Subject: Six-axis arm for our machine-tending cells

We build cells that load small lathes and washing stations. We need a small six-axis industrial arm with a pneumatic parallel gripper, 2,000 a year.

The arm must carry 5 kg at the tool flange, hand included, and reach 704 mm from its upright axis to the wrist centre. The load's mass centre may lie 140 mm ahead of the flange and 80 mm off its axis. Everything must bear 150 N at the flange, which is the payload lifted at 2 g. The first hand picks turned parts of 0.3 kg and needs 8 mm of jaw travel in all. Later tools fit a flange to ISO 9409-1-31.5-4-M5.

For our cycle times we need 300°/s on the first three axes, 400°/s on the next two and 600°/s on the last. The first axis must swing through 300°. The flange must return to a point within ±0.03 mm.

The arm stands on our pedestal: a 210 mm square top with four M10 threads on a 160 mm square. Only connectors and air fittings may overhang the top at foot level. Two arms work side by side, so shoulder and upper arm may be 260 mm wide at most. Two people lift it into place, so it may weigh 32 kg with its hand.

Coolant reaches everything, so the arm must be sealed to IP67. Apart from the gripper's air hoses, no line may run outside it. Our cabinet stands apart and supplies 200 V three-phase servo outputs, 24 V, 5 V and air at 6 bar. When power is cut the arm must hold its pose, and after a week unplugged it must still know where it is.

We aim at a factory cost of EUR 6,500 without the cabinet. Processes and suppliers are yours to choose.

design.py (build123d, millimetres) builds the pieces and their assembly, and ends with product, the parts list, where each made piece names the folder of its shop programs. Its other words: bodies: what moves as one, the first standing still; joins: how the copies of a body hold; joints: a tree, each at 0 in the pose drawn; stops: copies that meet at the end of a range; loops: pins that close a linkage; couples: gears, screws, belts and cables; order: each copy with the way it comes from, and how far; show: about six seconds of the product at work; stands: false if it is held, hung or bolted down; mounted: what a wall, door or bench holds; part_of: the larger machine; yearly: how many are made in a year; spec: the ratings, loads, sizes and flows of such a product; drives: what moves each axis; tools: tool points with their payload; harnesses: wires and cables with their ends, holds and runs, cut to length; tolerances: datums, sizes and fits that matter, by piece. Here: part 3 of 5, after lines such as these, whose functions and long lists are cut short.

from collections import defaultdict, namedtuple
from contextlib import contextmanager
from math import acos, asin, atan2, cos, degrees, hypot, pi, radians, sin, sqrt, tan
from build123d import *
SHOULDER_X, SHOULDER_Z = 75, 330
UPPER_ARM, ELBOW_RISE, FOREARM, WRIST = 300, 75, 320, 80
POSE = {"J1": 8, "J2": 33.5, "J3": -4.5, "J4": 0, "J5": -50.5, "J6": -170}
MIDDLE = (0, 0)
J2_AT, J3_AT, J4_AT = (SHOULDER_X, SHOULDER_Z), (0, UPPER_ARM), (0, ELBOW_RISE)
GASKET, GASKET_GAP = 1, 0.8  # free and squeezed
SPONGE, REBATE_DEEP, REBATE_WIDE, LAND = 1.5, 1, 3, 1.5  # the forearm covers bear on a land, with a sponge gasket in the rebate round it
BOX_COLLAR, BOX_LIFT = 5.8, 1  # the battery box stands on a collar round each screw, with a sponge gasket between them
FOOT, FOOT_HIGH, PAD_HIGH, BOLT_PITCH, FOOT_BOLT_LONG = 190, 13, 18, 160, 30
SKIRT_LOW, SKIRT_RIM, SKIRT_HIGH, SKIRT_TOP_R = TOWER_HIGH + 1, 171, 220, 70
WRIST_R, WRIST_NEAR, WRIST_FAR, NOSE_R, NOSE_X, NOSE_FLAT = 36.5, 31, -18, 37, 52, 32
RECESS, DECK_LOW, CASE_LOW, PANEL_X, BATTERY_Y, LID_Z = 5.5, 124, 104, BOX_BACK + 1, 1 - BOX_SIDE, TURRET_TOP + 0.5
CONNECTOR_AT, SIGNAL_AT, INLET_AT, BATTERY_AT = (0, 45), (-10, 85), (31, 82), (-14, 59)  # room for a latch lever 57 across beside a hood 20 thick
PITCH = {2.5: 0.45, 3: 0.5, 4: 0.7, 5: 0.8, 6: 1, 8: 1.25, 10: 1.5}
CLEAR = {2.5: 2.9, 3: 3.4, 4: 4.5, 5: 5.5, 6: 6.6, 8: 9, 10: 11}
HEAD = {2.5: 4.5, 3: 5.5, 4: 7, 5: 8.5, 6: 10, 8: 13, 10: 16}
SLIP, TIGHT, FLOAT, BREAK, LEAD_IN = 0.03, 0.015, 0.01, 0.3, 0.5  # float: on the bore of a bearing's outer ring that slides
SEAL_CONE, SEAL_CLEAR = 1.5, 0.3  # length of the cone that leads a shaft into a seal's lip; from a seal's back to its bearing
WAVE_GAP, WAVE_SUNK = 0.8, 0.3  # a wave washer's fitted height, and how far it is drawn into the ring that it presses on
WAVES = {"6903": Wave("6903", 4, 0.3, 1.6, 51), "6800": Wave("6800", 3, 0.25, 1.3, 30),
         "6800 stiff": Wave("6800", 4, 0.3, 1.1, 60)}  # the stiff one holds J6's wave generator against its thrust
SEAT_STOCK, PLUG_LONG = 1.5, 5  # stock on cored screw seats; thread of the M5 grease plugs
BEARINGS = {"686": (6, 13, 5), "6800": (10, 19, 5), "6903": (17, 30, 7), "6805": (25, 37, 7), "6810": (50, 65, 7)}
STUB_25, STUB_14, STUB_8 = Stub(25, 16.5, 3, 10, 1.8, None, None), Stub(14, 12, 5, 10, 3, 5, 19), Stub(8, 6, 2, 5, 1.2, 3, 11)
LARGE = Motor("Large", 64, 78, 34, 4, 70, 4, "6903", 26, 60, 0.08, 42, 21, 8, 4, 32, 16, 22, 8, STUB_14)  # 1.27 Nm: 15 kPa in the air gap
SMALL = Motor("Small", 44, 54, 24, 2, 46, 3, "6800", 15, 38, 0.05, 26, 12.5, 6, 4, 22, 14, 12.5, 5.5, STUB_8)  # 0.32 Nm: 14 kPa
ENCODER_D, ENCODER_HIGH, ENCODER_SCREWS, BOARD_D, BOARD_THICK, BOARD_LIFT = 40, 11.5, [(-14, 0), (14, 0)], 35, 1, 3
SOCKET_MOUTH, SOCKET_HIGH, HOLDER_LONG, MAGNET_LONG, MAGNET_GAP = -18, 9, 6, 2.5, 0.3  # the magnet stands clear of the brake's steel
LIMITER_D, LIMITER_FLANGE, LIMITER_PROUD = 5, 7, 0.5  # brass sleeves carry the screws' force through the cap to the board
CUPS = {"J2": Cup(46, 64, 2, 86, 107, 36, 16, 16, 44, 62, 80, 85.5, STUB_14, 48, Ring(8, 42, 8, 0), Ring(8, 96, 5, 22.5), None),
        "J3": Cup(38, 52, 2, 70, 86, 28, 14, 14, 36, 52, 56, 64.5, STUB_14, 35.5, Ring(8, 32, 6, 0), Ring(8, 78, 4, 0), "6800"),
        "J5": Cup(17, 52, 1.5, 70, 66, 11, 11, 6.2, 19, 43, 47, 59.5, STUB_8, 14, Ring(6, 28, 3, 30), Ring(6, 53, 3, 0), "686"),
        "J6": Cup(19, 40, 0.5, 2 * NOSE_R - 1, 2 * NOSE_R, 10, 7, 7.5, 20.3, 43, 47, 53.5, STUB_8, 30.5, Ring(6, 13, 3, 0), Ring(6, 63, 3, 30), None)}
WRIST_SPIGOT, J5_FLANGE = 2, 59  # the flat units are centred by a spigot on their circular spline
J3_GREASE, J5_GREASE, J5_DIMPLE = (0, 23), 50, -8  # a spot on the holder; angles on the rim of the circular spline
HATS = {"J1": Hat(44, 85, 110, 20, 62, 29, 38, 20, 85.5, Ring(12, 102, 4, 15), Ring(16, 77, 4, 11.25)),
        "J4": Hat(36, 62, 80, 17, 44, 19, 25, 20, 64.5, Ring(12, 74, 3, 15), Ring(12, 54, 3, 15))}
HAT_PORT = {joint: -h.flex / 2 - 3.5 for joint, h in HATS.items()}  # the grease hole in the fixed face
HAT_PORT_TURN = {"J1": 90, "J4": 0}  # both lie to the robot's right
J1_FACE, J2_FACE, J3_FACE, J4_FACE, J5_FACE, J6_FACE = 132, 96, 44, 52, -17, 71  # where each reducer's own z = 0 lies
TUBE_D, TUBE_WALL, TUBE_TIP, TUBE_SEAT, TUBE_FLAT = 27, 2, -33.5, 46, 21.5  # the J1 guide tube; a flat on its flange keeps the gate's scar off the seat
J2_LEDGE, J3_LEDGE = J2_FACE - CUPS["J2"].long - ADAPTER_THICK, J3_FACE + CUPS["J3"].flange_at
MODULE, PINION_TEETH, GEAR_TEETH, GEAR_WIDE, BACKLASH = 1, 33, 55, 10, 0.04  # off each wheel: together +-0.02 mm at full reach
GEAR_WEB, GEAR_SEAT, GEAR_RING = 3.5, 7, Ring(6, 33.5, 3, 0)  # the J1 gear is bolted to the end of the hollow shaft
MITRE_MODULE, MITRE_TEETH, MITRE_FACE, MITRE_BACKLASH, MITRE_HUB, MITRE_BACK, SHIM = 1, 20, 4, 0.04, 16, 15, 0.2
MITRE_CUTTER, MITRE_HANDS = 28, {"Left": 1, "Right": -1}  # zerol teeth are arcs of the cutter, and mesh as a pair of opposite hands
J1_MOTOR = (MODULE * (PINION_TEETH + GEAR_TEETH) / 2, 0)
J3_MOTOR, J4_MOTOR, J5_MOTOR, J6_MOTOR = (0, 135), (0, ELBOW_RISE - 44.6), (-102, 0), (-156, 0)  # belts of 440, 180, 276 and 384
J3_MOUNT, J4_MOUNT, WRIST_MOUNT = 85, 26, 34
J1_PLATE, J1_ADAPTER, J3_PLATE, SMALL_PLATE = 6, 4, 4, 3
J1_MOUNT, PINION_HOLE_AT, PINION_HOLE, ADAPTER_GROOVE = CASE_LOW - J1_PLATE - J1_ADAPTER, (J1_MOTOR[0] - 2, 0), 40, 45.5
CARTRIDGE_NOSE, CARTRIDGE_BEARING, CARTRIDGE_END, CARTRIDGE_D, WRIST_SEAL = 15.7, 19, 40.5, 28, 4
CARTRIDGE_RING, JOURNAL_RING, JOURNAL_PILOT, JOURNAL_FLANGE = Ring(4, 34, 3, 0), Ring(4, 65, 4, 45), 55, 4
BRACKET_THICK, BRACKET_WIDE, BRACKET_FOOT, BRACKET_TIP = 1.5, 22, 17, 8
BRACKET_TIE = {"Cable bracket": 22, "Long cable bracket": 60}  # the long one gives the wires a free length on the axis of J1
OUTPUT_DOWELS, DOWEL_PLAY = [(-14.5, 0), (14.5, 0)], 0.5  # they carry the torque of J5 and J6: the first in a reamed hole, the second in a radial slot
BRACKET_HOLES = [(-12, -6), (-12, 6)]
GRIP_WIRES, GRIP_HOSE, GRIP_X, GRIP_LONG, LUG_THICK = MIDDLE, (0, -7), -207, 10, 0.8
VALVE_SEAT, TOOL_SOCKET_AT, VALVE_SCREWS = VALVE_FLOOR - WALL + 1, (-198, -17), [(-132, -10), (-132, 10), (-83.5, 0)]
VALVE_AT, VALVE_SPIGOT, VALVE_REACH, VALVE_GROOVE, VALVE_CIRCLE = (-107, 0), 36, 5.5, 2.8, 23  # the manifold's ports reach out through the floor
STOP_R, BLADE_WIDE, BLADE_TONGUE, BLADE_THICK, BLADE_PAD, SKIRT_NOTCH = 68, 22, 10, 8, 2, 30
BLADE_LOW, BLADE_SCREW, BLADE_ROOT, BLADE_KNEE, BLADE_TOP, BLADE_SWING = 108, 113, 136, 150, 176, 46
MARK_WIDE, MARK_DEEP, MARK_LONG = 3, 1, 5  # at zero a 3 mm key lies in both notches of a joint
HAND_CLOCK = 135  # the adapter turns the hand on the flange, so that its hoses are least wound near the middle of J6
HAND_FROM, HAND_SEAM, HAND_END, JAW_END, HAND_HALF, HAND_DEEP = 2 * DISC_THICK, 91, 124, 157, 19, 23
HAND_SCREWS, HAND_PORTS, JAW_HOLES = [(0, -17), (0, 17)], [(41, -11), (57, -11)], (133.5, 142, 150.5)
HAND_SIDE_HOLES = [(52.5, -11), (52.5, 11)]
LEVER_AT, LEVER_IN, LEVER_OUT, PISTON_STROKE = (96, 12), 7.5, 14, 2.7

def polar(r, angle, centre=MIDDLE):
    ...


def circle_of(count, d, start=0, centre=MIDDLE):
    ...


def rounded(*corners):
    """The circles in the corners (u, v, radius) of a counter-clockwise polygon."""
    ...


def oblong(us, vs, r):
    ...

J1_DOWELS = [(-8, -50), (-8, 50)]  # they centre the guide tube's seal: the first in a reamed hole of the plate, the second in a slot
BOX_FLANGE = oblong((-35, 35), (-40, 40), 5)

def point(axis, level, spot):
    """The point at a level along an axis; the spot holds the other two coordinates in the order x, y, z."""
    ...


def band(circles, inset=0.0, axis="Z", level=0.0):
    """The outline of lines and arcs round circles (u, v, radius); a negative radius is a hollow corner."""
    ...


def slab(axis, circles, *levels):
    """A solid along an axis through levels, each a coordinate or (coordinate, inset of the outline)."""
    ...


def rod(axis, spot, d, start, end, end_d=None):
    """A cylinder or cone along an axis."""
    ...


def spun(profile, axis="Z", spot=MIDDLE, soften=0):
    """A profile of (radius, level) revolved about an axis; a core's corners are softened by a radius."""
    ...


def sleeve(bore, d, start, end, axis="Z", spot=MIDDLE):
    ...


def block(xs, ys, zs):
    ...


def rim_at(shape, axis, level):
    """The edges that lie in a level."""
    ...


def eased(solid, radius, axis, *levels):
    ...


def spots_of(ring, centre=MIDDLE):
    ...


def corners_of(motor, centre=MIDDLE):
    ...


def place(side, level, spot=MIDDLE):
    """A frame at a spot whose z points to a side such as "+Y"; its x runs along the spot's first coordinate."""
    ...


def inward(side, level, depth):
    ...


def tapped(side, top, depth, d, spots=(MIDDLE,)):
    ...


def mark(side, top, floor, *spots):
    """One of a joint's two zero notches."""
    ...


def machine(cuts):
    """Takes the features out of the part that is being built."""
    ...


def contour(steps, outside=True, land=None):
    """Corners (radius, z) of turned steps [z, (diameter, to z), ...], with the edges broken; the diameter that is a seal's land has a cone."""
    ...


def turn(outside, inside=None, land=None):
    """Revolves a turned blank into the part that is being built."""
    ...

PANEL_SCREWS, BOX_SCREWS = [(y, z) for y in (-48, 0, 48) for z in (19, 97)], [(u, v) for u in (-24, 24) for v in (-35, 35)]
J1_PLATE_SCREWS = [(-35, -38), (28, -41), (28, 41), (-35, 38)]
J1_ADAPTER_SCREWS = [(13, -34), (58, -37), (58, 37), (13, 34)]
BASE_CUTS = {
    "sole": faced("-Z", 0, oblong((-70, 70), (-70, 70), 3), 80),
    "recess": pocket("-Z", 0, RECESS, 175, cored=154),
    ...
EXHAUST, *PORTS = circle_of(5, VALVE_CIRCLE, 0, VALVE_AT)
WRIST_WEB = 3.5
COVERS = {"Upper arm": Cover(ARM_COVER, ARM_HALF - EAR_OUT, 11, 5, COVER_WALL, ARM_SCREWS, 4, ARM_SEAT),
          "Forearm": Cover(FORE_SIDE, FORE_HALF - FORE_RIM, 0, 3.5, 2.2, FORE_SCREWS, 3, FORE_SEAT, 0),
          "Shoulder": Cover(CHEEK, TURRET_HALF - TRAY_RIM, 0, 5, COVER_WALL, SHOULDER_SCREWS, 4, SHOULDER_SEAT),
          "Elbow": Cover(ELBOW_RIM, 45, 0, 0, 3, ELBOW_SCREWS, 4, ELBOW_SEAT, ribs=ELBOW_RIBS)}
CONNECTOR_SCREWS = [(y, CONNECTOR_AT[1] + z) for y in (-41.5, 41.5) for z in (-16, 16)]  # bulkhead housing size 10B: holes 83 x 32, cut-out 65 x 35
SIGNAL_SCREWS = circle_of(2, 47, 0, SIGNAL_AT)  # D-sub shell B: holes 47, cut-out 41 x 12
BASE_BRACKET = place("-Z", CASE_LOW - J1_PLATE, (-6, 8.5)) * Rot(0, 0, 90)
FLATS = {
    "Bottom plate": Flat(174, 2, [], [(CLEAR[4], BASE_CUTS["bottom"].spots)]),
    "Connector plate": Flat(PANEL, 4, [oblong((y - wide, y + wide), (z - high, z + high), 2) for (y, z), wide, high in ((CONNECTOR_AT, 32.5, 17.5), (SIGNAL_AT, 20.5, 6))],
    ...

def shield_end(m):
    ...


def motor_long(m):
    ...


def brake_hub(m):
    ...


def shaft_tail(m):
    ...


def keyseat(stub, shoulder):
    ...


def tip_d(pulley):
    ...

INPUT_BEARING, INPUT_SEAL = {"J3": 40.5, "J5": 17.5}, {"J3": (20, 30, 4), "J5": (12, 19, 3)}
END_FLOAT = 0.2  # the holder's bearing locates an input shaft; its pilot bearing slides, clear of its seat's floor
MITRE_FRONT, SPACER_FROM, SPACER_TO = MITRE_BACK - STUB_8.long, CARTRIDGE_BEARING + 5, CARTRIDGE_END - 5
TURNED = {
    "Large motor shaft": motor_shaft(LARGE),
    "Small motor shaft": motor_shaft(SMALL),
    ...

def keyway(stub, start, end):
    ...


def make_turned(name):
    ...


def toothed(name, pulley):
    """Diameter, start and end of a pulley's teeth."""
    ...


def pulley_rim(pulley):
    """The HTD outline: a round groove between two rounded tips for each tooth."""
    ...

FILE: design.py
def make_pulley(name, pulley):
    d, start, end = toothed(name, pulley)
    with BuildPart() as wheel:
        add(make_turned(name))
        with BuildSketch(Plane.XY.offset(start)):
            Circle(d / 2 + 1)
            add(Face(band(pulley_rim(pulley), 0.01)), mode=Mode.SUBTRACT)
        extrude(amount=end - start, mode=Mode.SUBTRACT)
    return wheel.part


def gap_angle(module, teeth, r, backlash):
    """Half the angle of a 20 degree involute tooth gap at a radius."""
    pitch, pressure = module * teeth / 2, radians(20)
    here = acos(min(pitch * cos(pressure) / r, 1))
    return degrees(pi / 2 / teeth + backlash / 2 / pitch + tan(here) - here - tan(pressure) + pressure)


def make_spur_gear(name, teeth):
    radii = [MODULE * (teeth / 2 + k) for k in (-1.25, -0.9, -0.5, 0, 0.5, 1.1)]
    flanks = [[polar(r, 180 / teeth + side * gap_angle(MODULE, teeth, r, BACKLASH)) for r in radii] for side in (-1, 1)]
    with BuildPart() as gear:
        add(make_turned(name))
        with BuildSketch(mode=Mode.PRIVATE) as gap:
            with BuildLine():
                Spline(*flanks[0])
                Line(flanks[0][-1], flanks[1][-1])
                Spline(*flanks[1])
                Line(flanks[1][0], flanks[0][0])
            make_face()
        with BuildSketch():
            with PolarLocations(0, teeth):
                add(gap.sketch)
        extrude(amount=TURNED[name].outside[1][1], mode=Mode.SUBTRACT)
    return gear.part


MITRE_CONE = MITRE_MODULE * MITRE_TEETH / sqrt(2)


def mitre_point(height, side=0):
    """A point of the tooth gap at the heel, so many modules above the pitch cone; the apex is the origin."""
    r = MITRE_CONE + height * MITRE_MODULE
    up, across = polar(r, side * gap_angle(MITRE_MODULE, MITRE_TEETH * sqrt(2), r, MITRE_BACKLASH))
    return Vector(up / sqrt(2), across, (2 * MITRE_CONE - up) / sqrt(2))


def mitre_gap(size, hand):
    """The gap's section at a fraction of the cone's length, turned aside by the bow of the tooth."""
    flanks = [[mitre_point(height, side) * size for height in (-0.8, -0.6, -0.3, 0, 0.4, 0.8, 1.2)] for side in (-1, 1)]
    root = [mitre_point(-1.25, side) * size for side in (-1, 1)]
    gap = Wire([Edge.make_line(*root), Edge.make_line(flanks[0][-1], flanks[1][-1]), *(Edge.make_line(root[k], flanks[k][0]) for k in (0, 1)), *map(Edge.make_spline, flanks)])
    bow = ((size - 1) * MITRE_CONE + MITRE_FACE / 2) ** 2 / MITRE_CUTTER
    return gap.rotate(Axis.Z, MITRE_HANDS[hand] * degrees(bow / (size * mitre_point(0).X)))


def make_mitre_gear(hand):
    heel, back = mitre_point(1), mitre_point(-2)
    toe = heel * (1 - MITRE_FACE / MITRE_CONE)
    bore, recess = STUB_8.d / 2, STUB_8.washer / 2 + 0.2
    with BuildPart() as gear:
        add(spun([(recess, toe.Z), (toe.X, toe.Z), (heel.X, heel.Z), (back.X, back.Z), (MITRE_HUB / 2, back.Z), (MITRE_HUB / 2, MITRE_BACK),
                  (bore, MITRE_BACK), (bore, MITRE_FRONT), (recess, MITRE_FRONT)]))
        with PolarLocations(0, MITRE_TEETH):
            add(Solid.make_loft([mitre_gap(size, hand) for size in (0.55, 0.7, 0.9, 1.1)]), mode=Mode.SUBTRACT)
        keyway(STUB_8, MITRE_FRONT, MITRE_BACK)
    return gear.part


# ================================================================ strain wave reducers, bought; their teeth and rollers aren't drawn
def race(r, start, end, play=0.0):
    """The parting line of a crossed roller bearing's rings."""
    middle, high = start + 0.65 * (end - start), (end - start) / 5
    return [(r + play, middle - high), (r + high + play, middle), (r + play, middle + high)]


def ring_holes(ring, start, end, d=None):
    add([rod("Z", spot, d or ring.screw, start, end) for spot in spots_of(ring)], mode=Mode.SUBTRACT)


J5_PLUG = tapped("+X", CUPS["J5"].flange / 2, 4.7, 3, [(0, (CUPS["J5"].race + CUPS["J5"].long) / 2)])


def make_cup_part(joint, part):
    """z = 0 is the output face; the input comes from +z."""
    c = CUPS[joint]
    hub, flex, wide, back, lip = c.hub / 2, c.flex / 2, min(c.flex / 7, 0.4 * (c.back - c.floor)), c.back, c.proud + (c.race - c.proud) / 3
    seat_d, seat_deep = BEARINGS[c.pilot][1:] if c.pilot else (9, 0)
    with BuildPart() as piece:
        if part == "output flange":
            add(spun([(0, 0), (hub - SLIP - BREAK, 0), (hub - SLIP / 2, BREAK), *race(hub - SLIP / 2, c.proud, c.race), (hub - SLIP / 2, c.race - 0.4), (0, c.race - 0.4)]))
            add(rod("Z", MIDDLE, c.flex + 1.4, c.floor - 0.4, c.long), mode=Mode.SUBTRACT)
            add(rod("Z", MIDDLE, c.flex - 8, 1, c.floor))
            ring_holes(c.output, 0, c.floor - 1)
            if c.stub is STUB_8:
                add([rod("Z", spot, 4, 0, 5) for spot in OUTPUT_DOWELS], mode=Mode.SUBTRACT)
            if c.pilot:
                add([rod("Z", MIDDLE, seat_d, c.floor - seat_deep, c.floor), rod("Z", MIDDLE, seat_d - 3, c.floor - seat_deep - 0.3, c.floor)], mode=Mode.SUBTRACT)
            else:
                add(rod("Z", MIDDLE, 7, 0, c.floor if joint == "J2" else 3), mode=Mode.SUBTRACT)  # J2 is greased through it
        elif part == "lip seal":
            add(lip_ring(c.hub - SLIP, c.hub + 6, c.proud, lip))
        elif part == "bearing ring":
            add(spun([(hub + 3, c.proud), (hub + 3, lip), (hub + 0.03, lip), *race(hub, c.proud, c.race, 0.03), (hub + 0.03, c.race),
                      (c.body / 2 - SLIP / 2, c.race), (c.body / 2 - SLIP / 2, c.proud + LEAD_IN), (c.body / 2 - LEAD_IN, c.proud)]))
        elif part == "circular spline":
            mouth = [(flex + 0.05, back), (c.mouth / 2, back), (c.mouth / 2, c.long)]
            if back > c.long:
                spigot, tip = (c.mouth - SLIP) / 2, c.long + WRIST_SPIGOT
                mouth = [(flex + 0.05, tip), (spigot - LEAD_IN, tip), (spigot, tip - LEAD_IN), (spigot, c.long)]
            body = [(c.body / 2 - SLIP / 2, c.flange_at), (c.body / 2 - SLIP / 2, c.race)] if c.flange_at > c.race else []
            add(spun([(flex + 2, c.race), (flex + 2, back - wide), (flex + 0.05, back - wide), *mouth, (c.flange / 2, c.long), (c.flange / 2, c.flange_at), *body]))
            if joint == "J5":
                rim, middle = J5_PLUG.top, J5_PLUG.spots[0]
                add([Rot(0, 0, J5_GREASE) * rod("X", middle, d, start, rim + 1) for d, start in ((2, flex + 1), (J5_PLUG.d, J5_PLUG.floor))], mode=Mode.SUBTRACT)
                add(Rot(0, 0, J5_DIMPLE) * rod("X", middle, 2.5, rim - 1.5, rim + 1), mode=Mode.SUBTRACT)
            add(sleeve(c.groove - 2, c.groove + 2, c.long - 1.2, c.long), mode=Mode.SUBTRACT)
            ring_holes(c.fixing, c.flange_at, c.long, None if joint == "J5" else CLEAR[c.fixing.screw])
        elif part == "flexspline":
            add(spun([(seat_d / 2 + 0.5, c.floor), (flex, c.floor), (flex, back - 0.3), (flex - 0.5, back - 0.3), (flex - 0.5, c.floor + 1), (seat_d / 2 + 0.5, c.floor + 1)]))
        else:
            top, start = back - 0.5, c.stub_at - c.stub.long
            add(sleeve(c.stub.d, c.flex - 1.1, top - wide, top))
            add([sleeve(0.76 * c.flex, 0.9 * c.flex, z - 1, z + 1) for z in (top - wide, top)], mode=Mode.SUBTRACT)
            if c.stub_at < top:  # dished round the holder's nose
                add(sleeve(c.stub.d, 0.7 * c.flex, start + 2, top))
                add(rod("Z", MIDDLE, 25, c.stub_at - 0.5, top), mode=Mode.SUBTRACT)
            add([sleeve(c.stub.d, c.stub.d + 8, min(start, top), c.stub_at - 0.5), sleeve(c.stub.d, c.stub.d + c.stub.key + 2.5, start, c.stub_at)])
            add(rod("Z", MIDDLE, c.stub.washer + 0.6, 0, start), mode=Mode.SUBTRACT)
            keyway(c.stub, start, c.stub_at)
        if joint == "J6" and part in ("bearing ring", "circular spline"):
            ring_holes(c.fixing, 0, c.long, CLEAR[3])
            ring_holes(c.fixing, 0, 5, 6)
            machine([mark("-Z", 0, c.proud + MARK_DEEP, (0, hub + 5), (0, hub + 6.5))])
            add(block((-NOSE_FLAT, NOSE_FLAT), (-50, 50), (0, 30)), mode=Mode.INTERSECT)
    return piece.part


def make_hat_part(joint, part):
    """Hollow unit: z = 0 is the fixed face, the output lies at +z, the input shaft stands out to -z."""
    h = HATS[joint]
    r, out, flex, wide, shaft, brim = (h.spline - SLIP) / 2, (h.flange - SLIP) / 2, h.flex / 2, h.flex / 7, h.shaft / 2, h.long - 7
    with BuildPart() as piece:
        if part == "circular spline":
            add(spun([(shaft + 0.04, 0), (r - LEAD_IN, 0), (r, LEAD_IN), *race(r, h.flange_at, brim), (r, brim - 0.5), (flex + 2, brim - 0.5),
                      (flex + 2, 6 + wide), (flex + 0.05, 6 + wide), (flex + 0.05, 4.5), (shaft + 0.04, 4.5)]))
            ring_holes(h.fixing, 0, 10)
            with Locations(Rot(0, 0, HAT_PORT_TURN[joint])):
                add([rod("Z", (HAT_PORT[joint], 0), 2.5, 0, 9.5 + wide), rod("X", (0, 8 + wide), 2, HAT_PORT[joint], -flex)], mode=Mode.SUBTRACT)
        elif part == "lip seal":
            add(lip_ring(2 * r, 2 * r + 5, h.flange_at, h.flange_at + 3))
        elif part == "bearing ring":
            add(spun([(r + 2.5, h.flange_at), (r + 2.5, h.flange_at + 3), (r + 0.04, h.flange_at + 3), *race(r, h.flange_at, brim, 0.04), (r + 0.04, brim),
                      (out, brim), (out, h.flange_at)]))
        elif part == "flexspline":
            add(spun([(flex, 5.5), (flex, brim), (out, brim), (out, brim + 1), (flex - 0.5, brim + 1), (flex - 0.5, 5.5)]))
        elif part == "output flange":
            add(spun([(shaft + 0.04, brim + 1), (out, brim + 1), (out, h.long - BREAK), (out - BREAK, h.long), (shaft + 0.04, h.long)]))
            add(sleeve(h.groove - 2, h.groove + 2, h.long - 1.2, h.long), mode=Mode.SUBTRACT)
        else:
            turn([-h.tail, (h.shaft, 6), (h.flex - 1.1, 6 + wide), (h.shaft, h.long - 1)], [-h.tail, (h.bore, h.long - 1)])
            ring_holes(GEAR_RING, -h.tail, 8 - h.tail) if joint == "J1" else machine([keyseat(STUB_25, -h.tail)])
        if part in ("bearing ring", "flexspline", "output flange"):
            ring_holes(h.output, 0, h.long, CLEAR[h.output.screw])
    return piece.part


# ================================================================ standard parts
def lip_ring(shaft, d, start, end):
    return spun([(d / 2, start), (d / 2, end), (d / 2 - 0.8, end), (d / 2 - 0.8, start + 0.8), (shaft / 2 + 1.2, start + 0.8), (shaft / 2 + 0.7, end - 0.4),
                 (shaft / 2, end - 0.4), (shaft / 2, end - 0.9), (shaft / 2 + 0.5, start)])


def make_lip_seal(shaft, d, wide):
    with BuildPart() as seal:
        add(lip_ring(shaft - 0.2, d, 0, wide))
    return seal.part


def make_wave_washer(name):
    """A waved ring with a gap, for a bearing's outer ring."""
    size, waves, thick, *_ = WAVES[name]
    outer, swing = BEARINGS[size][1] / 2 - 0.2, (WAVE_GAP + WAVE_SUNK - thick) / 2
    with BuildPart() as washer:
        for angle in [45 * k / waves for k in range(1, 8 * waves)]:
            with BuildSketch(Plane.XZ.rotated((0, 0, angle))):
                with Locations((outer - 1, thick / 2 + swing * (1 + sin(radians(waves * angle))))):
                    Rectangle(2, thick)
        loft()
    return washer.part


def make_bearing_ring(name, inner):
    d, outer, wide = BEARINGS[name]
    split, play = d + 0.32 * (outer - d), 0.05 if inner else 0
    with BuildPart() as ring:
        turn([0, (split if inner else outer, wide)], [0, (d if inner else split + 0.1, wide)])
        if name in ("6810", "686", LARGE.bearing, SMALL.bearing):
            add(sleeve(split - 1 - 2 * play, split + 1, 0.4 * wide - play, 0.6 * wide + play), mode=Mode.SUBTRACT if inner else Mode.ADD)
    return ring.part


def make_shim():
    with BuildPart() as shim:
        add(sleeve(STUB_8.d, 14, 0, SHIM))
    return shim.part


def make_o_ring(bore):
    with BuildPart() as ring:
        Torus(bore / 2 + 0.75, 0.75)
    return ring.part


def make_screw(kind, d, long):
    r, tip = d / 2, 0.12 * d
    heads = {"Screw": [(r, 0), (HEAD[d] / 2, 0), (HEAD[d] / 2, 0.9 * d), (HEAD[d] / 2 - 0.1 * d, d)],
             "Button screw": [(r, 0), (0.95 * d, 0), (0.95 * d, 0.08 * d), (0.86 * d, 0.22 * d), (0.65 * d, 0.42 * d), (0.4 * d, 0.55 * d)],
             "Sunk screw": [(r, -0.62 * d), (1.12 * d, 0)], "Set screw": [(r, 0)]}
    top = heads[kind][-1][1]
    with BuildPart() as screw:
        add(spun([(0, -long), (r - tip, -long), (r, tip - long), *heads[kind], (0, top)]))
        with BuildSketch(Plane.XY.offset(top)):
            RegularPolygon({"Screw": 0.4, "Set screw": 0.25}.get(kind, 0.32) * d, 6, major_radius=False)
        extrude(amount=-0.45 * d, mode=Mode.SUBTRACT)
    return screw.part


SHOULDER_BOLTS = {8: (6, 11, 13, 5.5)}  # ISO 7379, by the shoulder: thread, its length, head, its height


def make_shoulder_screw(d, long):
    thread, reach, head, high = SHOULDER_BOLTS[d]
    with BuildPart() as screw:
        turn([-reach, (thread, 0), (d, long), (head, long + high)])
        with BuildSketch(Plane.XY.offset(long + high)):
            RegularPolygon(d / 4, 6, major_radius=False)
        extrude(amount=-0.6 * high, mode=Mode.SUBTRACT)
    return screw.part


def make_end_bolt(stub):
    with BuildPart() as bolt:
        add(Pos(0, 0, 0.8) * make_screw("Button screw", stub.bolt, 2 * stub.bolt + 2))
        add(rod("Z", MIDDLE, stub.washer, 0, 0.8))
    return bolt.part


def make_key(stub):
    with BuildPart() as key:
        with BuildSketch(Plane.YZ.offset(stub.d / 2 - stub.sunk)):
            SlotOverall(stub.key_long, stub.key, rotation=90)
        extrude(amount=stub.key)
    return key.part


def make_round(d, long):
    with BuildPart() as part:
        turn([0, (d, long)])
    return part.part


def make_belt(first, second, span, wide):
    """From the first pulley at the origin to the second along x; teeth are drawn on the straight runs only."""
    wheels = [(0, 0, tip_d(first) / 2), (span, 0, tip_d(second) / 2)]
    with BuildPart() as belt:
        with BuildSketch():
            add(Face(band(wheels, -0.36 * first.pitch)))
            add(Face(band(wheels)), mode=Mode.SUBTRACT)
            for run in band(wheels, first.deep - first.groove / 2).edges().filter_by(GeomType.LINE):
                with Locations(*[run @ (k * first.pitch / run.length) for k in range(3, int(run.length / first.pitch) - 2)]):
                    Circle(0.45 * first.groove)
        extrude(amount=wide)
    return belt.part


# ================================================================ bought units of the wiring and the air
def make_base_connector():
    with BuildPart() as connector:
        add([slab("Z", oblong((-46.5, 46.5), (-21.7, 21.7), 4), 0, 4), slab("Z", oblong((-36.5, 36.5), (-20, 20), 4), 4, 27), slab("Z", oblong((-32, 32), (-17, 17), 2), -14, 0)])
        add([rod("Y", (x, 16), 5, -23, 23) for x in (-18, 18)])
        add(slab("Z", oblong((-33, 33), (-17, 17), 2), 14, 27), mode=Mode.SUBTRACT)
        with Locations((0, 0, 18)):
            with GridLocations(6, 4.6, 7, 6):
                Cylinder(0.8, 8)
        add([block((side * 26, side * 27), (-4, 4), (14, 25)) for side in (-1, 1)])  # the earth contacts close first
        add([rod("Z", (y, z - CONNECTOR_AT[1]), CLEAR[4], 0, 4) for y, z in CONNECTOR_SCREWS], mode=Mode.SUBTRACT)
    return connector.part


def make_signal_connector():
    shell = rounded((-18.5, -4.2, 2), (18.5, -4.2, 2), (20, 4.2, 2), (-20, 4.2, 2))
    with BuildPart() as connector:
        add([slab("Z", oblong((-28, 28), (-8, 8), 2), 0, 2.5), slab("Z", shell, 2.5, 8.5), slab("Z", oblong((-20, 20), (-5.5, 5.5), 2), -9, 0)])
        add([slab("Z", shell, (3, 0.5), (8.5, 0.5)), *(rod("Z", (y - SIGNAL_AT[0], 0), CLEAR[3], 0, 2.5) for y, _ in SIGNAL_SCREWS)], mode=Mode.SUBTRACT)
        for row, count in ((-2, 14), (0, 15), (2, 15)):
            with Locations((0, row, 5.5)):
                with GridLocations(2.3, 0, count, 1):
                    Cylinder(0.4, 5)
    return connector.part


def make_jack_screw():
    with BuildPart() as post:
        with BuildSketch():
            RegularPolygon(2.5, 6, major_radius=False)
        extrude(amount=5.5)
        add(rod("Z", MIDDLE, 3, -6, 0))
        add(rod("Z", MIDDLE, 2.8, 1, 5.5), mode=Mode.SUBTRACT)
    return post.part


CELLS, BOX_LID_SCREWS = circle_of(4, 27.5 * sqrt(2), 45), [(0, -32), (0, 32)]


def make_battery_box():
    with BuildPart() as box:
        add([slab("Z", BOX_FLANGE, 0, 6), slab("Z", oblong((-29, 29), (-29, 29), 13), -47, 0)])
        add([rod("Z", spot, BOX_COLLAR, -BOX_LIFT, 0) for spot in BOX_SCREWS])
        add(block((-9, 9), (-21.5, -14.5), (-52, -47)))
        add([block((-7.1, 7.1), (-20.7, -15.3), (-52, -47)), *(rod("Z", spot, 26.6, -44, 6) for spot in CELLS)], mode=Mode.SUBTRACT)  # JST PHD 2x6
        add([*(rod("Z", spot, CLEAR[3], -BOX_LIFT, 6) for spot in BOX_SCREWS), *(rod("Z", spot, 3, 0, 6) for spot in BOX_LID_SCREWS)], mode=Mode.SUBTRACT)
    return box.part


def make_battery_lid():
    with BuildPart() as lid:
        add([slab("Z", oblong((-30, 30), (-30, 30), 10), 6, 9), slab("Z", [(*spot, 6) for spot in BOX_LID_SCREWS], 6, 9)])
        add([rod("Z", spot, CLEAR[3], 6, 9) for spot in BOX_LID_SCREWS], mode=Mode.SUBTRACT)
    return lid.part


def make_fitting(thread, long, hose):
    """A straight push-in fitting or round socket on a hexagon."""
    with BuildPart() as fitting:
        with BuildSketch():
            RegularPolygon(max(thread, hose) / 2 + 2.5, 6, major_radius=False)
        extrude(amount=5)
        add([rod("Z", MIDDLE, thread, -long, 0), rod("Z", MIDDLE, hose + 4, 5, 14)])
        add([rod("Z", MIDDLE, hose, 4, 14), rod("Z", MIDDLE, 2.5, -long, 4)], mode=Mode.SUBTRACT)
    return fitting.part


def make_silencer():
    with BuildPart() as silencer:
        with BuildSketch():
            RegularPolygon(4, 6, major_radius=False)
        extrude(amount=4)
        add(rod("Z", MIDDLE, 5, -4, 0))
        add(rod("Z", MIDDLE, 2.5, -4, 4), mode=Mode.SUBTRACT)
    return silencer.part


def make_cable_grip():
    with BuildPart() as grip:
        turn([0, (22.5, GRIP_LONG)])
        flared = [(0, 0), (4, 0), (3.5, 2), (3.5, GRIP_LONG - 2), (4, GRIP_LONG), (0, GRIP_LONG)]
        add([spun(flared, spot=GRIP_WIRES), rod("Z", GRIP_HOSE, 5, 0, GRIP_LONG)], mode=Mode.SUBTRACT)
    return grip.part


def make_valve_block():
    with BuildPart() as valve:
        add(block((-142, -79.5), (-20, 20), (0, 8)))
        spigot, groove = VALVE_SPIGOT - 0.15, VALVE_SPIGOT - 2.4
        add(spun([(0, -VALVE_REACH), *contour([-VALVE_REACH, (spigot, -VALVE_GROOVE - 1), (groove, 1 - VALVE_GROOVE), (spigot, 1)]), (0, 1)], spot=VALVE_AT))
        add([block((-142, -92), (y - 5, y + 5), (8, 19)) for y in (-9, 9)])
        add([block((-131, -119), (9, 14), (11, 16)), rod("X", (0, 4), 4, -142, -130)], mode=Mode.SUBTRACT)  # JST PH 5 and the supply port
        add([*(rod("Z", spot, 5, -VALVE_REACH, 1) for spot in (EXHAUST, *PORTS)), *(rod("Z", spot, 4, 0, 7.3) for spot in VALVE_SCREWS)], mode=Mode.SUBTRACT)
    return valve.part


# ================================================================ gripper, bought; drawn in the hand's frame
def make_gripper_body():
    with BuildPart() as body:
        add(slab("X", oblong((-HAND_HALF, HAND_HALF), (-HAND_DEEP, HAND_DEEP), 1.5), HAND_FROM, HAND_SEAM))
        add([block((HAND_FROM, HAND_SEAM), (-1.7, 1.7), (side * (HAND_DEEP - 3), side * HAND_DEEP)) for side in (-1, 1)], mode=Mode.SUBTRACT)
        add(spun([(0, 38), (8, 38), (8, 47 - PISTON_STROKE), (10, 47 - PISTON_STROKE), (10, 52), (8, 52), (8, 60), (3, 60), (3, 80), (7, 80),
                  (7, HAND_SEAM), (0, HAND_SEAM)], "X"), mode=Mode.SUBTRACT)
        add([rod("X", MIDDLE, 12, HAND_FROM, HAND_FROM + 2.5), *(rod("X", spot, 4, HAND_FROM, HAND_FROM + 10) for spot in HAND_SCREWS)], mode=Mode.SUBTRACT)
        add([rod("Y", spot, 4, side * HAND_HALF, side * (HAND_HALF - 5)) for spot in HAND_SIDE_HOLES for side in (-1, 1)], mode=Mode.SUBTRACT)
        for x, y in HAND_PORTS:
            add([rod("Z", (x, y), 5, HAND_DEEP - 6, HAND_DEEP), rod("Z", (x, y), 3, -2, HAND_DEEP), rod("Y", (x, 0), 2, y, 0)], mode=Mode.SUBTRACT)
    return body.part


def make_jaw_guide():
    with BuildPart() as guide:
        add(slab("X", oblong((-HAND_HALF, HAND_HALF), (-HAND_DEEP, HAND_DEEP), 1.5), HAND_SEAM, HAND_END))
        add([block((HAND_SEAM, HAND_END), (-7.55, 7.55), (-19, 19)), block((115.95, 120.05), (-10.05, 10.05), (-19, 19))], mode=Mode.SUBTRACT)
        add([rod("Y", (LEVER_AT[0], side * LEVER_AT[1]), 2.95, -8, 8) for side in (-1, 1)])
        add([rod("Y", (LEVER_AT[0], side * LEVER_AT[1]), 6, y * 2.55, y * 8) for side in (-1, 1) for y in (-1, 1)])
    return guide.part


def make_gripper_piston():
    x = LEVER_AT[0]
    with BuildPart() as piston:
        add(spun([(0, 47), (9.97, 47), (9.97, 52), (2.97, 52), (2.97, x - 4), (5.8, x - 4), (5.8, x - 2.03), (2, x - 2.03), (2, x + 2.03), (5.8, x + 2.03),
                  (5.8, x + 4), (0, x + 4)], "X"))
    return piston.part


def make_gripper_lever():
    with BuildPart() as lever:
        with BuildSketch(Plane.XZ):
            Circle(3.2)
            add([Face(band([(0, 0, 1.4), (0, -LEVER_IN, 0.9)])), Face(band([(0, 0, 2), (LEVER_OUT, 0, 1)]))])
            with Locations((0, -LEVER_IN)):
                Circle(2)
            with Locations((LEVER_OUT, 0)):
                Circle(2.5)
            Circle(1.5, mode=Mode.SUBTRACT)
        extrude(amount=2.5, both=True)
    return lever.part


def make_gripper_jaw():
    x, z = LEVER_AT[0] + LEVER_OUT, LEVER_AT[1]
    with BuildPart() as jaw:
        add([block((x - 2.5, HAND_END), (-7.5, 7.5), (PISTON_STROKE * LEVER_OUT / LEVER_IN, 19)), block((116, 120), (-10, 10), (6, 19))])
        add(slab("X", oblong((-7.5, 7.5), (8, 17), 0.6), HAND_END, JAW_END))
        add(block((x - 3, x + 3), (-3, 3), (z - 2.53, z + 2.53)), mode=Mode.SUBTRACT)
        add([rod("Z", (along, 0), 3.2, 7, 18) for along in JAW_HOLES], mode=Mode.SUBTRACT)
    return jaw.part


ELBOW_BRANCH = (0, 21, 10)  # mouth of an air elbow
OUTLET_KNEE, OUTLET_BRANCH, OUTLET_SWIVEL = Pos(0, 0, 8) * Rot(-45, 0, 0), 18, -37  # the black hose leaves down, forward and to the right


def make_air_elbow():
    thread, (_, reach, high) = 4, ELBOW_BRANCH
    with BuildPart() as elbow:
        add([rod("Z", MIDDLE, 5, -thread, 0), rod("Z", MIDDLE, 9, 0, 3), eased(rod("Z", MIDDLE, 12, 3, high + 7), 3.5, "Z", high + 7)])
        add(spun([(0, 0), (4, 0), (4, 7), (6, 9), (6, reach - 3), (4.5, reach - 3), (4.5, reach - 1.5), (6, reach - 1.5), (6, reach), (0, reach)], "Y", (0, high)))
        add([rod("Z", MIDDLE, 2.5, -thread, high + 1), rod("Y", (0, high), 2, 0, reach), rod("Y", (0, high), 6, 10, reach)], mode=Mode.SUBTRACT)
    return elbow.part


def make_outlet_elbow():
    knee = OUTLET_KNEE.position.Z
    with BuildPart() as elbow:
        with BuildSketch():
            RegularPolygon(5, 6, major_radius=False)
        extrude(amount=3)
        add([rod("Z", MIDDLE, 5, -4, 0), eased(rod("Z", MIDDLE, 9, 3, knee + 3.5), 2, "Z", knee + 3.5)])
        add(OUTLET_KNEE * spun([(0, 0), (3.5, 0), (3.5, 5), (5, 7), (5, OUTLET_BRANCH), (0, OUTLET_BRANCH)]))
        add([rod("Z", MIDDLE, 2.5, -4, knee + 1), OUTLET_KNEE * spun([(0, 0), (1, 0), (1, 8), (3, 8), (3, OUTLET_BRANCH), (0, OUTLET_BRANCH)])], mode=Mode.SUBTRACT)
    return elbow.part


def make_nut(d, flats, thick):
    with BuildPart() as nut:
        with BuildSketch():
            RegularPolygon(flats / 2, 6, major_radius=False)
            Circle(d / 2, mode=Mode.SUBTRACT)
        extrude(amount=thick)
    return nut.part


def make_j1_guide_tube():
    """It turns with the turret and keeps the wires off the hollow shaft; moulded with half a degree of draft."""
    root = HATS["J1"].long
    taper = 2 * tan(radians(0.5)) * (root - TUBE_TIP + TUBE_WALL)
    with BuildPart() as tube:
        add(rod("Z", MIDDLE, TUBE_D, TUBE_TIP, root, TUBE_D + taper))
        add(rod("Z", MIDDLE, TUBE_SEAT - 0.2, root, root + TUBE_WALL))
        add(rod("Z", MIDDLE, TUBE_D - 2 * TUBE_WALL, TUBE_TIP, root + TUBE_WALL, TUBE_D - 2 * TUBE_WALL + taper), mode=Mode.SUBTRACT)
        fillet([min(rim_at(tube.part, "Z", level), key=lambda edge: edge.length) for level in (TUBE_TIP, root + TUBE_WALL)], 1.2)
        fillet(min(rim_at(tube.part, "Z", root), key=lambda edge: edge.length), TUBE_WALL / 2)
        chamfer(max(rim_at(tube.part, "Z", TUBE_TIP), key=lambda edge: edge.length), LEAD_IN)
        add(block((-TUBE_SEAT, TUBE_SEAT), (-TUBE_SEAT, -TUBE_FLAT), (root, root + TUBE_WALL)), mode=Mode.SUBTRACT)
    return tube.part


def make_j1_buffer():
    with BuildPart() as buffer:
        with BuildSketch():
            RectangleRounded(BLADE_TONGUE + 2.5, BLADE_THICK + 2 * BLADE_PAD, 1.5)
            RectangleRounded(BLADE_TONGUE - 0.3, BLADE_THICK - 0.3, 0.5, mode=Mode.SUBTRACT)
        extrude(amount=BLADE_TOP - SKIRT_LOW - 3)
    return buffer.part


# ================================================================ the list of pieces
YELLOW, BLACK = "#e2b007 paint", "#262422 paint"
A356, A380, ALU, STEEL = "aluminium A356", "aluminium A380", "aluminium 6061-T6", "alloy steel 42CrMo4"
MADE = {
    "Base": (A356, BLACK), "Turret": (A356, YELLOW), "Upper arm": (A356, YELLOW), "Elbow housing": (A356, YELLOW), "Forearm": (A356, YELLOW),
    "Wrist body": (A356, YELLOW), "Shoulder housing": (A356, YELLOW),
    **{f"{name} cover": (A380, YELLOW) for name in COVERS},
    **{f"{name} gasket": ("rubber NBR", "black rubber") for name in (*COVERS, "Bottom", "Connector")},  # 50 Shore A
    **{f"{name} gasket": ("foam", "black rubber") for name in ("Forearm", "Battery")},  # closed-cell EPDM
    **{name: ("rubber NBR", "black rubber") for name in ("J1 stop buffer", "J2 buffer")},  # 90 Shore A
    "J1 stop blade": ("structural steel S355", "zinc steel"), "J3 stop block": ("structural steel S355", "blackened steel"),
    "Bottom plate": ("steel DC01", BLACK), "Connector plate": ("mild steel S235", BLACK), "Turret lid": ("steel DC01", YELLOW),
    "Shoulder cap": ("aluminium 5052-H32", YELLOW), **{name: ("steel DC01", "zinc steel") for name in BRACKET_TIE},
    **{f"{name} motor plate": (ALU, "aluminium") for name in ("J1", "J3", "J4", "Wrist")}, "J1 motor adapter": (ALU, "aluminium"),  # they lead the motors' heat into the castings
    **{f"{m.name} {name}": (ALU, "black anodised aluminium") for m in (LARGE, SMALL) for name in ("motor housing", "end shield")},
    **{name: (STEEL, "steel") if "shaft" in name else (ALU, "aluminium") for name in TURNED},
    "J1 pinion": (STEEL, "steel"), "J1 gear": (STEEL, "steel"), "Mitre spacer": ("free-cutting steel 11SMnPb30", "steel"), "Tool flange": (STEEL, "blackened steel"),
    "J1 guide tube": ("acetal (POM)", "white plastic"), "J4 guide tube": ("acetal (POM)", "white plastic"),
    "Magnet holder": ("brass C360", "brass"), "Encoder cap": ("PBT-GF30", "#c0281e plastic"), "Encoder board": ("FR4", "green"),
}
PIECES = {name: {"folder": name.lower().replace(" ", "_").replace("-", "_"), "material": material, "finish": finish} for name, (material, finish) in MADE.items()}
RATIO = {"J1": 50, "J2": 100, "J3": 80, "J4": 50, "J5": 80, "J6": 50}
UNIT_PARTS = ["circular spline", "bearing ring", "lip seal", "output flange", "flexspline", "wave generator"]
REDUCERS = {"J1": ("hollow hat type, size 25", (740, 430, 2, 365, 70, 338)), "J2": ("cup type, size 25", (730, 230, 2, 340, 40, 170)),
            "J3": ("cup type, size 20", (400, 130, 2, 195, 25, 105)), "J4": ("hollow hat type, size 17", (325, 155, 1, 195, 38, 130)),
            "J5": ("flat cup type, size 17", (80, 105, 1, 112, 15, 48)), "J6": ("flat cup type, size 17", (208, 115, 1, 66, 16, 54))}
STANDARD = {"Screw": "ISO4762", "Button screw": "ISO7380", "Sunk screw": "ISO10642", "Set screw": "ISO4026"}
GRIPPER = "pneumatic parallel gripper, 20 mm cylinder, 2 x 5 mm stroke, 6 bar"


def bought(piece, name, material=None, finish=None, grams=None, threads=None):
    spec = {"bought": name, "material": material, "finish": finish, "grams": grams, "threads": threads}
    PIECES[piece] = {word: value for word, value in spec.items() if value}
    return piece


def threads(d, spots, start, end, axis="Z", male=False):
    return [{"male": male, "d": d, "pitch": PITCH[d], "from": list(point(axis, start, spot)), "to": list(point(axis, end, spot))} for spot in spots]


# ================================================================ assembly: frames, copies and steps
SOLE = Pos(0, 0, FOOT_BOLT_LONG - PAD_HIGH)  # the pedestal's top; the foot bolts reach down to z = 0
F0 = SOLE * Rot(0, 0, -90)
F1 = F0 * Rot(0, 0, POSE["J1"])
F2 = F1 * Pos(SHOULDER_X, 0, SHOULDER_Z) * Rot(0, POSE["J2"], 0)
F3 = F2 * Pos(0, 0, UPPER_ARM) * Rot(0, -POSE["J3"], 0)
F4 = F3 * Pos(FOREARM, 0, ELBOW_RISE) * Rot(POSE["J4"], 0, 0)
F5 = F4 * Rot(0, -POSE["J5"], 0)
F6 = F5 * Pos(WRIST, 0, 0) * Rot(POSE["J6"], 0, 0)
HAND = F6 * Rot(HAND_CLOCK, 0, 0)
FLIP = Rot(180, 0, 0)
UNIT = {"J1": F0 * place("+Z", J1_FACE), "J2": F2 * place("-Y", J2_FACE), "J3": F2 * place("+Y", J3_FACE, J3_AT),
        "J4": F3 * place("+X", J4_FACE, J4_AT), "J5": F4 * place("-Y", J5_FACE), "J6": F5 * place("-X", J6_FACE)}
OUTPUT = {"J1": F1 * place("+Z", J1_FACE), "J2": F1 * place("-Y", J2_FACE, J2_AT), "J3": F3 * place("+Y", J3_FACE),
          "J4": F4 * place("+X", J4_FACE - FOREARM), "J5": F5 * place("-Y", J5_FACE), "J6": F6 * place("-X", J6_FACE - WRIST)}

MOTOR = {"J1": F0 * place("+Z", J1_MOUNT, J1_MOTOR), "J2": F2 * place("+Y", J2_LEDGE) * Rot(0, 0, 90),
         "J3": F2 * place("+Y", J3_MOUNT, J3_MOTOR) * Rot(0, 0, 90), "J4": F3 * place("+X", J4_MOUNT, J4_MOTOR) * Rot(0, 0, -90),
         "J5": F4 * place("-Y", -WRIST_MOUNT, J5_MOTOR), "J6": F4 * place("+Y", WRIST_MOUNT, J6_MOTOR) * Rot(0, 0, 180)}
BRAKE = MOTOR | {"J2": MOTOR["J2"] * Rot(0, 0, 90)}  # the plugs of J2's brake and encoder look into the arm's neck
SIZE = {"J1": LARGE, "J2": LARGE, "J3": LARGE, "J4": SMALL, "J5": SMALL, "J6": SMALL}
PLACES, BODIES, JOINS, ORDER, PART = defaultdict(list), defaultdict(list), [], [[]], {}


def up(frame, z):
    return frame * Pos(0, 0, z)


def at(frame, *xyz):
    return [round(c, 3) for c in (frame * Pos(*xyz)).position]


def way(frame, *xyz):
    return [round(c, 6) for c in (frame * Pos(*xyz)).position - frame.position]


def copy(piece, body, frame):
    PLACES[piece].append(frame)
    BODIES[body].append(f"{piece}-{len(PLACES[piece])}")
    return BODIES[body][-1]


def step(copies, frame=None, *move):
    """Puts copies, which come from where the move in that frame ends."""
    ORDER[-1].append({"put": list(copies)} | ({"from": way(frame, *Vector(*move).normalized()), "travel": Vector(*move).length} if move else {}))


def put(piece, body, frame, *move, to=None, by="press"):
    name = copy(piece, body, frame)
    step([name], frame, *move)
    if to:
        JOINS.append([name, to, by])
    return name


@contextmanager
def group(name, frame=None, *moves):
    """What is put inside is built aside, and then comes in along the moves, given from its place outward."""
    ORDER.append([])
    yield
    steps = ORDER.pop()
    ORDER[-1].append({"group": name, "steps": steps})
    if len(moves) > 1:
        ORDER[-1].append({"put": ["@" + name], "path": [way(frame, *move) for move in moves]})
    else:
        step(["@" + name], frame, *(moves[0] if moves else ()))


def screws(d, long, body, frame, side, level, spots=(MIDDLE,), kind="Screw", travel=0):
    """Screws whose heads bear at a level and look to a side."""
    # All but those of the ABS battery box go in with threadlocker, which also seals through holes; bare flanges get anaerobic sealant. Neither is listed as a join
    piece = f"{kind} M{d}x{long}"
    if kind in STANDARD:
        bought(piece, f"{STANDARD[kind]} M{d}x{long}", finish="zinc steel" if d == 10 else "blackened steel")
    else:
        bought(piece, f"seal screw M{d}x{long}, with an O-ring under its socket head", "steel", "blackened steel", threads=threads(d, [MIDDLE], 0, -long, male=True))
    names = [copy(piece, body, frame * place(side, level, spot)) for spot in spots]
    step(names, frame * place(side, level), 0, 0, long + 2 + travel)
    return names


def bearing(size, frame, inner_body, outer_body, travel, shaft=None, housing=None):
    name = f"BEARING {size}" if size != "6810" else "ball bearing 6810-2RS, 50 x 65 x 7"
    rings = [copy(bought(f"Bearing {size} {ring}", name, finish="steel"), body, frame) for ring, body in (("inner", inner_body), ("outer", outer_body))]
    step(rings, frame, 0, 0, travel)
    JOINS.extend([ring, mate, "press"] for ring, mate in zip(rings, (shaft, housing)) if mate)
    return rings


def wave_washer(name, body, frame, travel):
    size, _, _, free, newtons = WAVES[name]
    piece = bought(f"Wave washer {name}", f"wave washer for the outer ring of a {size}, {free} high when free, {newtons} N at {WAVE_GAP}", "spring steel", "blackened steel")
    PIECES[piece]["flexible"] = True
    put(piece, body, frame, 0, 0, travel)


def o_ring(groove, body, frame, *move):
    size = f"{groove - 1.5:g}x1.5"
    put(bought(f"O-ring {size}", f"ORING {size}"), body, frame, *move)


def grease_plug(body, frame, cut):
    long = PLUG_LONG if cut.d == 5 else 4
    piece = bought(f"Grease plug M{cut.d}", f"seal screw M{cut.d}x{long}, with an O-ring under its button head", "steel", "blackened steel", threads=threads(cut.d, [MIDDLE], 0, -long, male=True))
    put(piece, body, frame * place(cut.side, cut.top, *cut.spots), 0, 0, long + 2)


def shoulder_screw(d, long, body, frame):
    thread, reach, *_ = SHOULDER_BOLTS[d]
    piece = bought(f"Shoulder screw {d}x{long}", f"shoulder screw ISO 7379, {d} x {long}, M{thread}", "steel", "blackened steel", threads=threads(thread, [MIDDLE], 0, -reach, male=True))
    put(piece, body, frame, 0, 0, long + reach + 2)


def lip_seal(shaft, d, wide, body, frame, travel, housing):
    """Its lip looks along the frame's z."""
    put(bought(f"Lip seal {shaft}x{d}x{wide}", f"radial shaft seal {shaft} x {d} x {wide}", "rubber NBR", "black rubber"), body, frame, 0, 0, travel, to=housing)


def key(stub, body, shoulder, shaft):
    size = f"{stub.key}x{stub.key}x{stub.key_long}"
    put(bought(f"Key {size}", f"parallel key DIN 6885 A {size}", "steel C45", "steel"), body, up(shoulder, stub.long / 2), 6, 0, 0, to=shaft)


def hub(piece, stub, body, shoulder, frame=None):
    """A keyed wheel and its end bolt."""
    wheel, long = copy(piece, body, frame or shoulder), 2 * stub.bolt + 2
    step([wheel], shoulder, 0, 0, 25)
    put(bought(f"End bolt M{stub.bolt}", f"button head screw M{stub.bolt}x{long} with captive {stub.washer} mm washer", "steel", "blackened steel",
               threads=threads(stub.bolt, [MIDDLE], 0, 0.8 - long, male=True)), body, up(shoulder, stub.long), 0, 0, long + 2)
    return wheel


def servo(joint, link):
    m, frame, spin = SIZE[joint], MOTOR[joint], joint + " rotor"
    watts, torque, grams = (400, 2, (315, 235, 290, 19, 19)) if m is LARGE else (100, 0.32, (97, 60, 110, 8, 4))
    kit, brake = f"frameless AC servo motor {m.stator} x {m.stack}, 200 V {watts} W at 3000 rpm, 6000 rpm at most, class F 155 C, with socket", f"spring-applied brake 24 V, {torque} Nm, with socket"
    back = up(BRAKE[joint], -motor_long(m)) * Rot(0, 180, 0)
    housing = put(f"{m.name} motor housing", link, frame)
    PART[joint, "stator"] = put(bought(f"{m.name} stator", kit, "steel", "copper", grams[0]), link, frame, 0, 0, -50, to=housing)
    PART[joint, "socket"] = put(bought(f"{m.name} motor socket", kit, "PA6", "black plastic", 3), link, frame, 0, 10, 0, to=housing, by="glue")
    wave_washer(m.bearing, link, up(frame, BEARINGS[m.bearing][2] + WAVE_GAP - m.front) * FLIP, 55)
    with group(spin, frame, (0, 0, -75)):
        shaft = put(f"{m.name} motor shaft", spin, frame)
        PART[joint, "rotor"] = put(bought(f"{m.name} rotor", kit, "steel", "steel", grams[1]), spin, frame, 0, 0, -65, to=shaft, by="glue")
        bearing(m.bearing, up(frame, -m.front), spin, link, 30, shaft)
    put(f"{m.name} end shield", link, frame, 0, 0, -30)
    bearing(m.bearing, up(frame, -shield_end(m)), spin, link, -30, shaft)
    key(m.stub, spin, up(frame, brake_hub(m)), shaft)
    put(bought(f"{m.name} brake hub", f"hexagon hub for a spring-applied brake, bore {m.stub.d} with keyway", "steel", "steel", grams[4]), spin, frame, 0, 0, -20, to=shaft)
    tail = up(frame, shaft_tail(m)) * FLIP
    cup = put("Magnet holder", spin, tail, 0, 0, 6, to=shaft, by="glue")
    magnet = bought("Encoder magnet", "samarium-cobalt (SmCo) disc magnet 6 x 2.5, magnetised across, to 250 C", "samarium-cobalt", "nickel", 0.6)
    put(magnet, spin, up(tail, HOLDER_LONG - MAGNET_LONG), 0, 0, 5, to=cup, by="glue")
    disc = copy(bought(f"{m.name} brake disc", brake, "steel", "steel", grams[3]), spin, frame)
    holes = threads(2.5, ENCODER_SCREWS, -motor_long(m) - BOARD_LIFT, 8 - motor_long(m))
    PART[joint, "brake"] = copy(bought(f"{m.name} brake", brake, "steel", "zinc steel", grams[2], holes), link, BRAKE[joint])
    step([PART[joint, "brake"], disc], frame, 0, 0, -22)
    screws(m.screw, 30 if m is LARGE else 25, link, back, "+Z", 0, corners_of(m))
    PART[joint, "board"] = put("Encoder board", link, up(back, BOARD_LIFT), 0, 0, 10)
    with group(joint + " encoder cap", back, (0, 0, 12)):
        cap = put("Encoder cap", link, back)
        for spot in ENCODER_SCREWS:
            put(bought("Compression limiter", f"flanged compression limiter for M2.5, {LIMITER_D} x 8", "brass", "brass"), link, back * Pos(spot), 0, 0, 10, to=cap)
    screws(2.5, 16, link, back, "+Z", ENCODER_HIGH + LIMITER_PROUD, ENCODER_SCREWS)
    if m is LARGE:
        lip_seal(17, m.lip, 4, link, frame, 22, housing)
    key(m.stub, spin, up(frame, m.shoulder), shaft)


def plate_drive(joint, link, plate, frame, wheel):
    """A servo on its plate, with its pulley or pinion."""
    m = SIZE[joint]
    servo(joint, link)
    put(plate, link, frame, 0, 0, 25)
    screws(m.screw, 12 if m is LARGE else 8, link, MOTOR[joint], "+Z", FLATS[plate].thick, corners_of(m), "Sunk screw")
    PART[joint, "driver"] = hub(wheel, m.stub, joint + " rotor", up(MOTOR[joint], m.shoulder))


def reducer_piece(joint, part):
    unit, holes = CUPS.get(joint) or HATS[joint], None
    if joint in CUPS and part == "output flange":
        holes = threads(unit.output.screw, spots_of(unit.output), 0, unit.floor - 1)
    elif part == "circular spline" and joint in (*HATS, "J5"):
        holes = threads(unit.fixing.screw, spots_of(unit.fixing), *((0, 10) if joint in HATS else (unit.long, unit.flange_at)))
        if joint == "J5":
            mouth, floor = ([*polar(r, J5_GREASE), J5_PLUG.spots[0][1]] for r in (J5_PLUG.top, J5_PLUG.floor))
            holes.append(holes[0] | {"from": mouth, "to": floor})
    elif (joint, part) == ("J1", "wave generator"):
        holes = threads(GEAR_RING.screw, spots_of(GEAR_RING), -unit.tail, 8 - unit.tail)
    finish = "black rubber" if part == "lip seal" else "blackened steel" if part in ("bearing ring", "circular spline") else "steel"
    return bought(f"{joint} {part}", f"strain wave reducer, {REDUCERS[joint][0]}, {RATIO[joint]}:1, with crossed roller bearing",
                  "rubber NBR" if part == "lip seal" else "steel", YELLOW if (joint, part) == ("J5", "circular spline") else finish,
                  REDUCERS[joint][1][UNIT_PARTS.index(part)], holes)


def reducer(joint, fixed, turned):
    """The unit and its O-ring; a cup unit's wave generator goes on its shaft instead."""
    moving = ("output flange", "flexspline") + (("bearing ring", "lip seal") if joint in HATS else ())
    parts = [part for part in UNIT_PARTS if joint in HATS or part != "wave generator"]
    for part in parts:
        body, frame = (turned, OUTPUT[joint]) if part in moving else (joint + " input" if part == "wave generator" else fixed, UNIT[joint])
        PART[joint, part] = copy(reducer_piece(joint, part), body, frame)
    step([PART[joint, part] for part in parts])
    unit = CUPS.get(joint) or HATS[joint]
    o_ring(unit.groove, turned if joint in HATS else fixed, up(UNIT[joint], unit.long - 0.6), 0, 0, 5)
    for spot in OUTPUT_DOWELS if joint in ("J5", "J6") else ():
        put(bought("Dowel 4x8", "ISO2338 4x8"), turned, OUTPUT[joint] * Pos(*spot, -WRIST_WEB), 0, 0, -8, to=PART[joint, "output flange"])


def hollow_drive(joint, fixed, turned, wheel, frame, long):
    """Guide tube, hollow reducer and its input wheel, bolted to the link that they turn."""
    h, holes = HATS[joint], TURNED[wheel].cuts
    put(f"{joint} guide tube", turned, OUTPUT[joint], 0, 0, -25)
    with group(joint + " reducer", UNIT[joint], (0, 0, -85)):
        reducer(joint, fixed, turned)
        if TURNED[wheel].keyway:
            key(TURNED[wheel].keyway, joint + " input", up(UNIT[joint], -h.tail), PART[joint, "wave generator"])
        PART[joint, "driven"] = copy(wheel, joint + " input", frame)
        step([PART[joint, "driven"]], UNIT[joint], 0, 0, -25)
        for hole in holes:
            reach, kind = (round(abs(hole.top) - h.shaft / 2), "Set screw") if hole.kind == "tap" else (10, "Screw")
            screws(3, reach, joint + " input", frame, hole.side, hole.top, hole.spots, kind)
    screws(h.output.screw, long, turned, OUTPUT[joint], "-Z", h.flange_at, spots_of(h.output))


def input_shaft(joint, link, output, shoulder):
    """Holder, seal, bearings, shaft and wave generator of a belt-driven cup unit."""
    frame, c, spin, seal = UNIT[joint], CUPS[joint], joint + " input", INPUT_SEAL[joint]
    with group(spin, frame, (0, 0, 45)):
        holder = put(f"{joint} bearing holder", link, frame)
        inner, _ = bearing(SIZE[joint].bearing, up(frame, INPUT_BEARING[joint]), spin, link, -15, housing=holder)
        lip_seal(*seal, link, up(frame, TURNED[f"{joint} bearing holder"].inside[0] + seal[2]) * FLIP, 8, holder)
        shaft = put(f"{joint} input shaft", spin, frame, 0, 0, -30, to=inner)
        key(c.stub, spin, up(frame, c.stub_at - c.stub.long), shaft)
        PART[joint, "wave generator"] = put(reducer_piece(joint, "wave generator"), spin, frame, 0, 0, -32, to=shaft, by="glue")
        bearing(c.pilot, up(frame, c.floor - BEARINGS[c.pilot][2] + END_FLOAT), spin, output, -8, shaft)
        key(c.stub, spin, up(frame, shoulder), shaft)


def belt(joint, link, name, frame, travel):
    PART[joint, "belt"] = put(bought(f"{joint} belt", f"toothed belt HTD {name}", "rubber CR", "black rubber"), link, frame, 0, 0, travel)


def driven_pulley(joint, piece, stub, body, shoulder):
    """It goes on after the belt, flange outward: the belt then runs between this flange and the motor pulley's."""
    PART[joint, "driven"] = hub(piece, stub, body, shoulder, up(shoulder, TURNED[piece].outside[-1][1]) * FLIP)


def cartridge(spin, link, frame, phase, hand, washer):
    """A mitre gear on two bearings: the nose bearing takes its thrust, a wave washer preloads the other, and a shim sets the mesh."""
    clocked = frame * Rot(0, 0, phase)
    with group(spin + " cartridge", frame, (0, 0, 50)):
        holder = put("Mitre cartridge", link, frame)
        inner, _ = bearing("6800", up(frame, CARTRIDGE_BEARING), spin, link, -12)
        lip_seal(12, 19, 3, link, up(frame, CARTRIDGE_NOSE + 3) * FLIP, 6, holder)
        shaft = put("Mitre shaft", spin, clocked, 0, 0, -35, to=inner)
        put("Mitre spacer", spin, frame, 0, 0, 25)
        wave_washer(washer, link, up(frame, SPACER_TO - WAVE_GAP), 15)
        bearing("6800", up(frame, SPACER_TO), spin, link, 15, shaft)
        key(STUB_8, spin, up(clocked, CARTRIDGE_END), shaft)
        put(bought("Mitre shim", "shim ring DIN 988, 8 x 14, picked from 0.1 to 0.3 thick", "steel", "steel"), spin, up(frame, MITRE_BACK), 0, 0, -10)
        key(STUB_8, spin, up(clocked, MITRE_FRONT), shaft)
        piece = bought(f"{hand} mitre gear", f"zerol mitre gear, {hand.lower()}-hand one of a matched pair, module {MITRE_MODULE}, {MITRE_TEETH} teeth, "
                       "case hardened and ground, 2 Nm, bore 8 with keyway", "steel", "steel")
        gear = hub(piece, STUB_8, spin, up(clocked, MITRE_BACK) * FLIP, clocked)
    screws(3, 8 if link == "wrist" else 6, link, frame, "+Z", CARTRIDGE_END, spots_of(CARTRIDGE_RING))
    return gear


def side_bearing(frame, inner, outer, housing):
    """The bearing keeps its own grease, so the seal's lip looks out, against water, well back from the end of its land."""
    bearing("6810", up(frame, 12), inner, outer, -15, housing=housing)
    lip_seal(JOURNAL_PILOT, 65, 5, outer, up(frame, 12 - SEAL_CLEAR) * FLIP, 8, housing)


def journal(frame, link):
    """It slides in its bearing, as the reducer opposite locates the joint."""
    put("Cable journal", link, frame, 0, 0, -45)
    screws(4, 10, link, frame, "-Z", -JOURNAL_FLANGE, spots_of(JOURNAL_RING))


def bracket(name, link, frame, piece="Cable bracket", through=False):
    """It stands on its plate, or reaches through a window in its wall."""
    PART[name, "bracket"] = put(piece, link, frame, 0, 0, -35 if through else 20)
    return screws(3, 6, link, frame, *(("-Z", 0) if through else ("+Z", BRACKET_THICK)), BRACKET_HOLES)


def cover(name, link, frame, long):
    c = COVERS[name]
    put(f"{name} gasket", link, up(frame, (c.gap - GASKET if c.gap else REBATE_DEEP - SPONGE) / 2), 0, 0, 50)
    put(f"{name} cover", link, frame, 0, 0, 50)
    screws(c.screw, long, link, frame, "+Z", c.grip, c.screws, "Screw" if c.gap else "Seal screw")


def earth_screw(link, frame, side, level, spot, long):
    """It clamps a ring terminal on a bare spot face."""
    PART[link, "earth"], = screws(4, long, link, frame, side, inward(side, level, -LUG_THICK), [spot])


# ---------------------------------------------------------------- J1
put("Base", "base", F0)
grease_plug("base", F0, BASE_CUTS["reducer grease plug"])
grease_plug("base", F0, BASE_CUTS["gear grease plug"])
for spot in J1_DOWELS:
    put(bought("Dowel 5x10", "ISO2338 5x10"), "base", F0 * Pos(*spot, CASE_LOW - 5), 0, 0, -110, to="Base-1")
with group("turret", F1, (0, 0, 80)):
    put("Turret", "turret", F1)
    hollow_drive("J1", "base", "turret", "J1 gear", up(UNIT["J1"], -HATS["J1"].tail - GEAR_SEAT), 30)
screws(4, 16, "base", F0, "-Z", DECK_LOW, BASE_CUTS["reducer"].spots)
with group("J1 plate", F0, (0, 0, -110)):
    plate = put("J1 motor plate", "base", up(F0, CASE_LOW - J1_PLATE))
    lip_seal(TUBE_D, 35, 4, "base", up(F0, CASE_LOW - 4), 8, plate)
    bracket("base", "base", F0 * BASE_BRACKET, "Long cable bracket")
screws(5, 16, "base", F0, "-Z", CASE_LOW - J1_PLATE, J1_PLATE_SCREWS)
with group("J1 drive", F0, (0, 0, -10.5), (-3.5, 0, 0), (0, 0, -115)):
    plate_drive("J1", "base", "J1 motor adapter", up(F0, J1_MOUNT), "J1 pinion")
    o_ring(ADAPTER_GROOVE, "base", F0 * Pos(*PINION_HOLE_AT, J1_MOUNT + J1_ADAPTER - 0.58), 0, 0, 25)
screws(4, 10, "base", F0, "-Z", J1_MOUNT, J1_ADAPTER_SCREWS, travel=J1_MOUNT)
with group("J1 stop", F0, (-30, 0, 0)):  # through the notch in the skirt
    blade = put("J1 stop blade", "base", F0 * place("-Y", BLADE_THICK / 2))
    put("J1 stop buffer", "base", F0 * Pos(-STOP_R, 0, SKIRT_LOW), 0, 0, 20, to=blade)
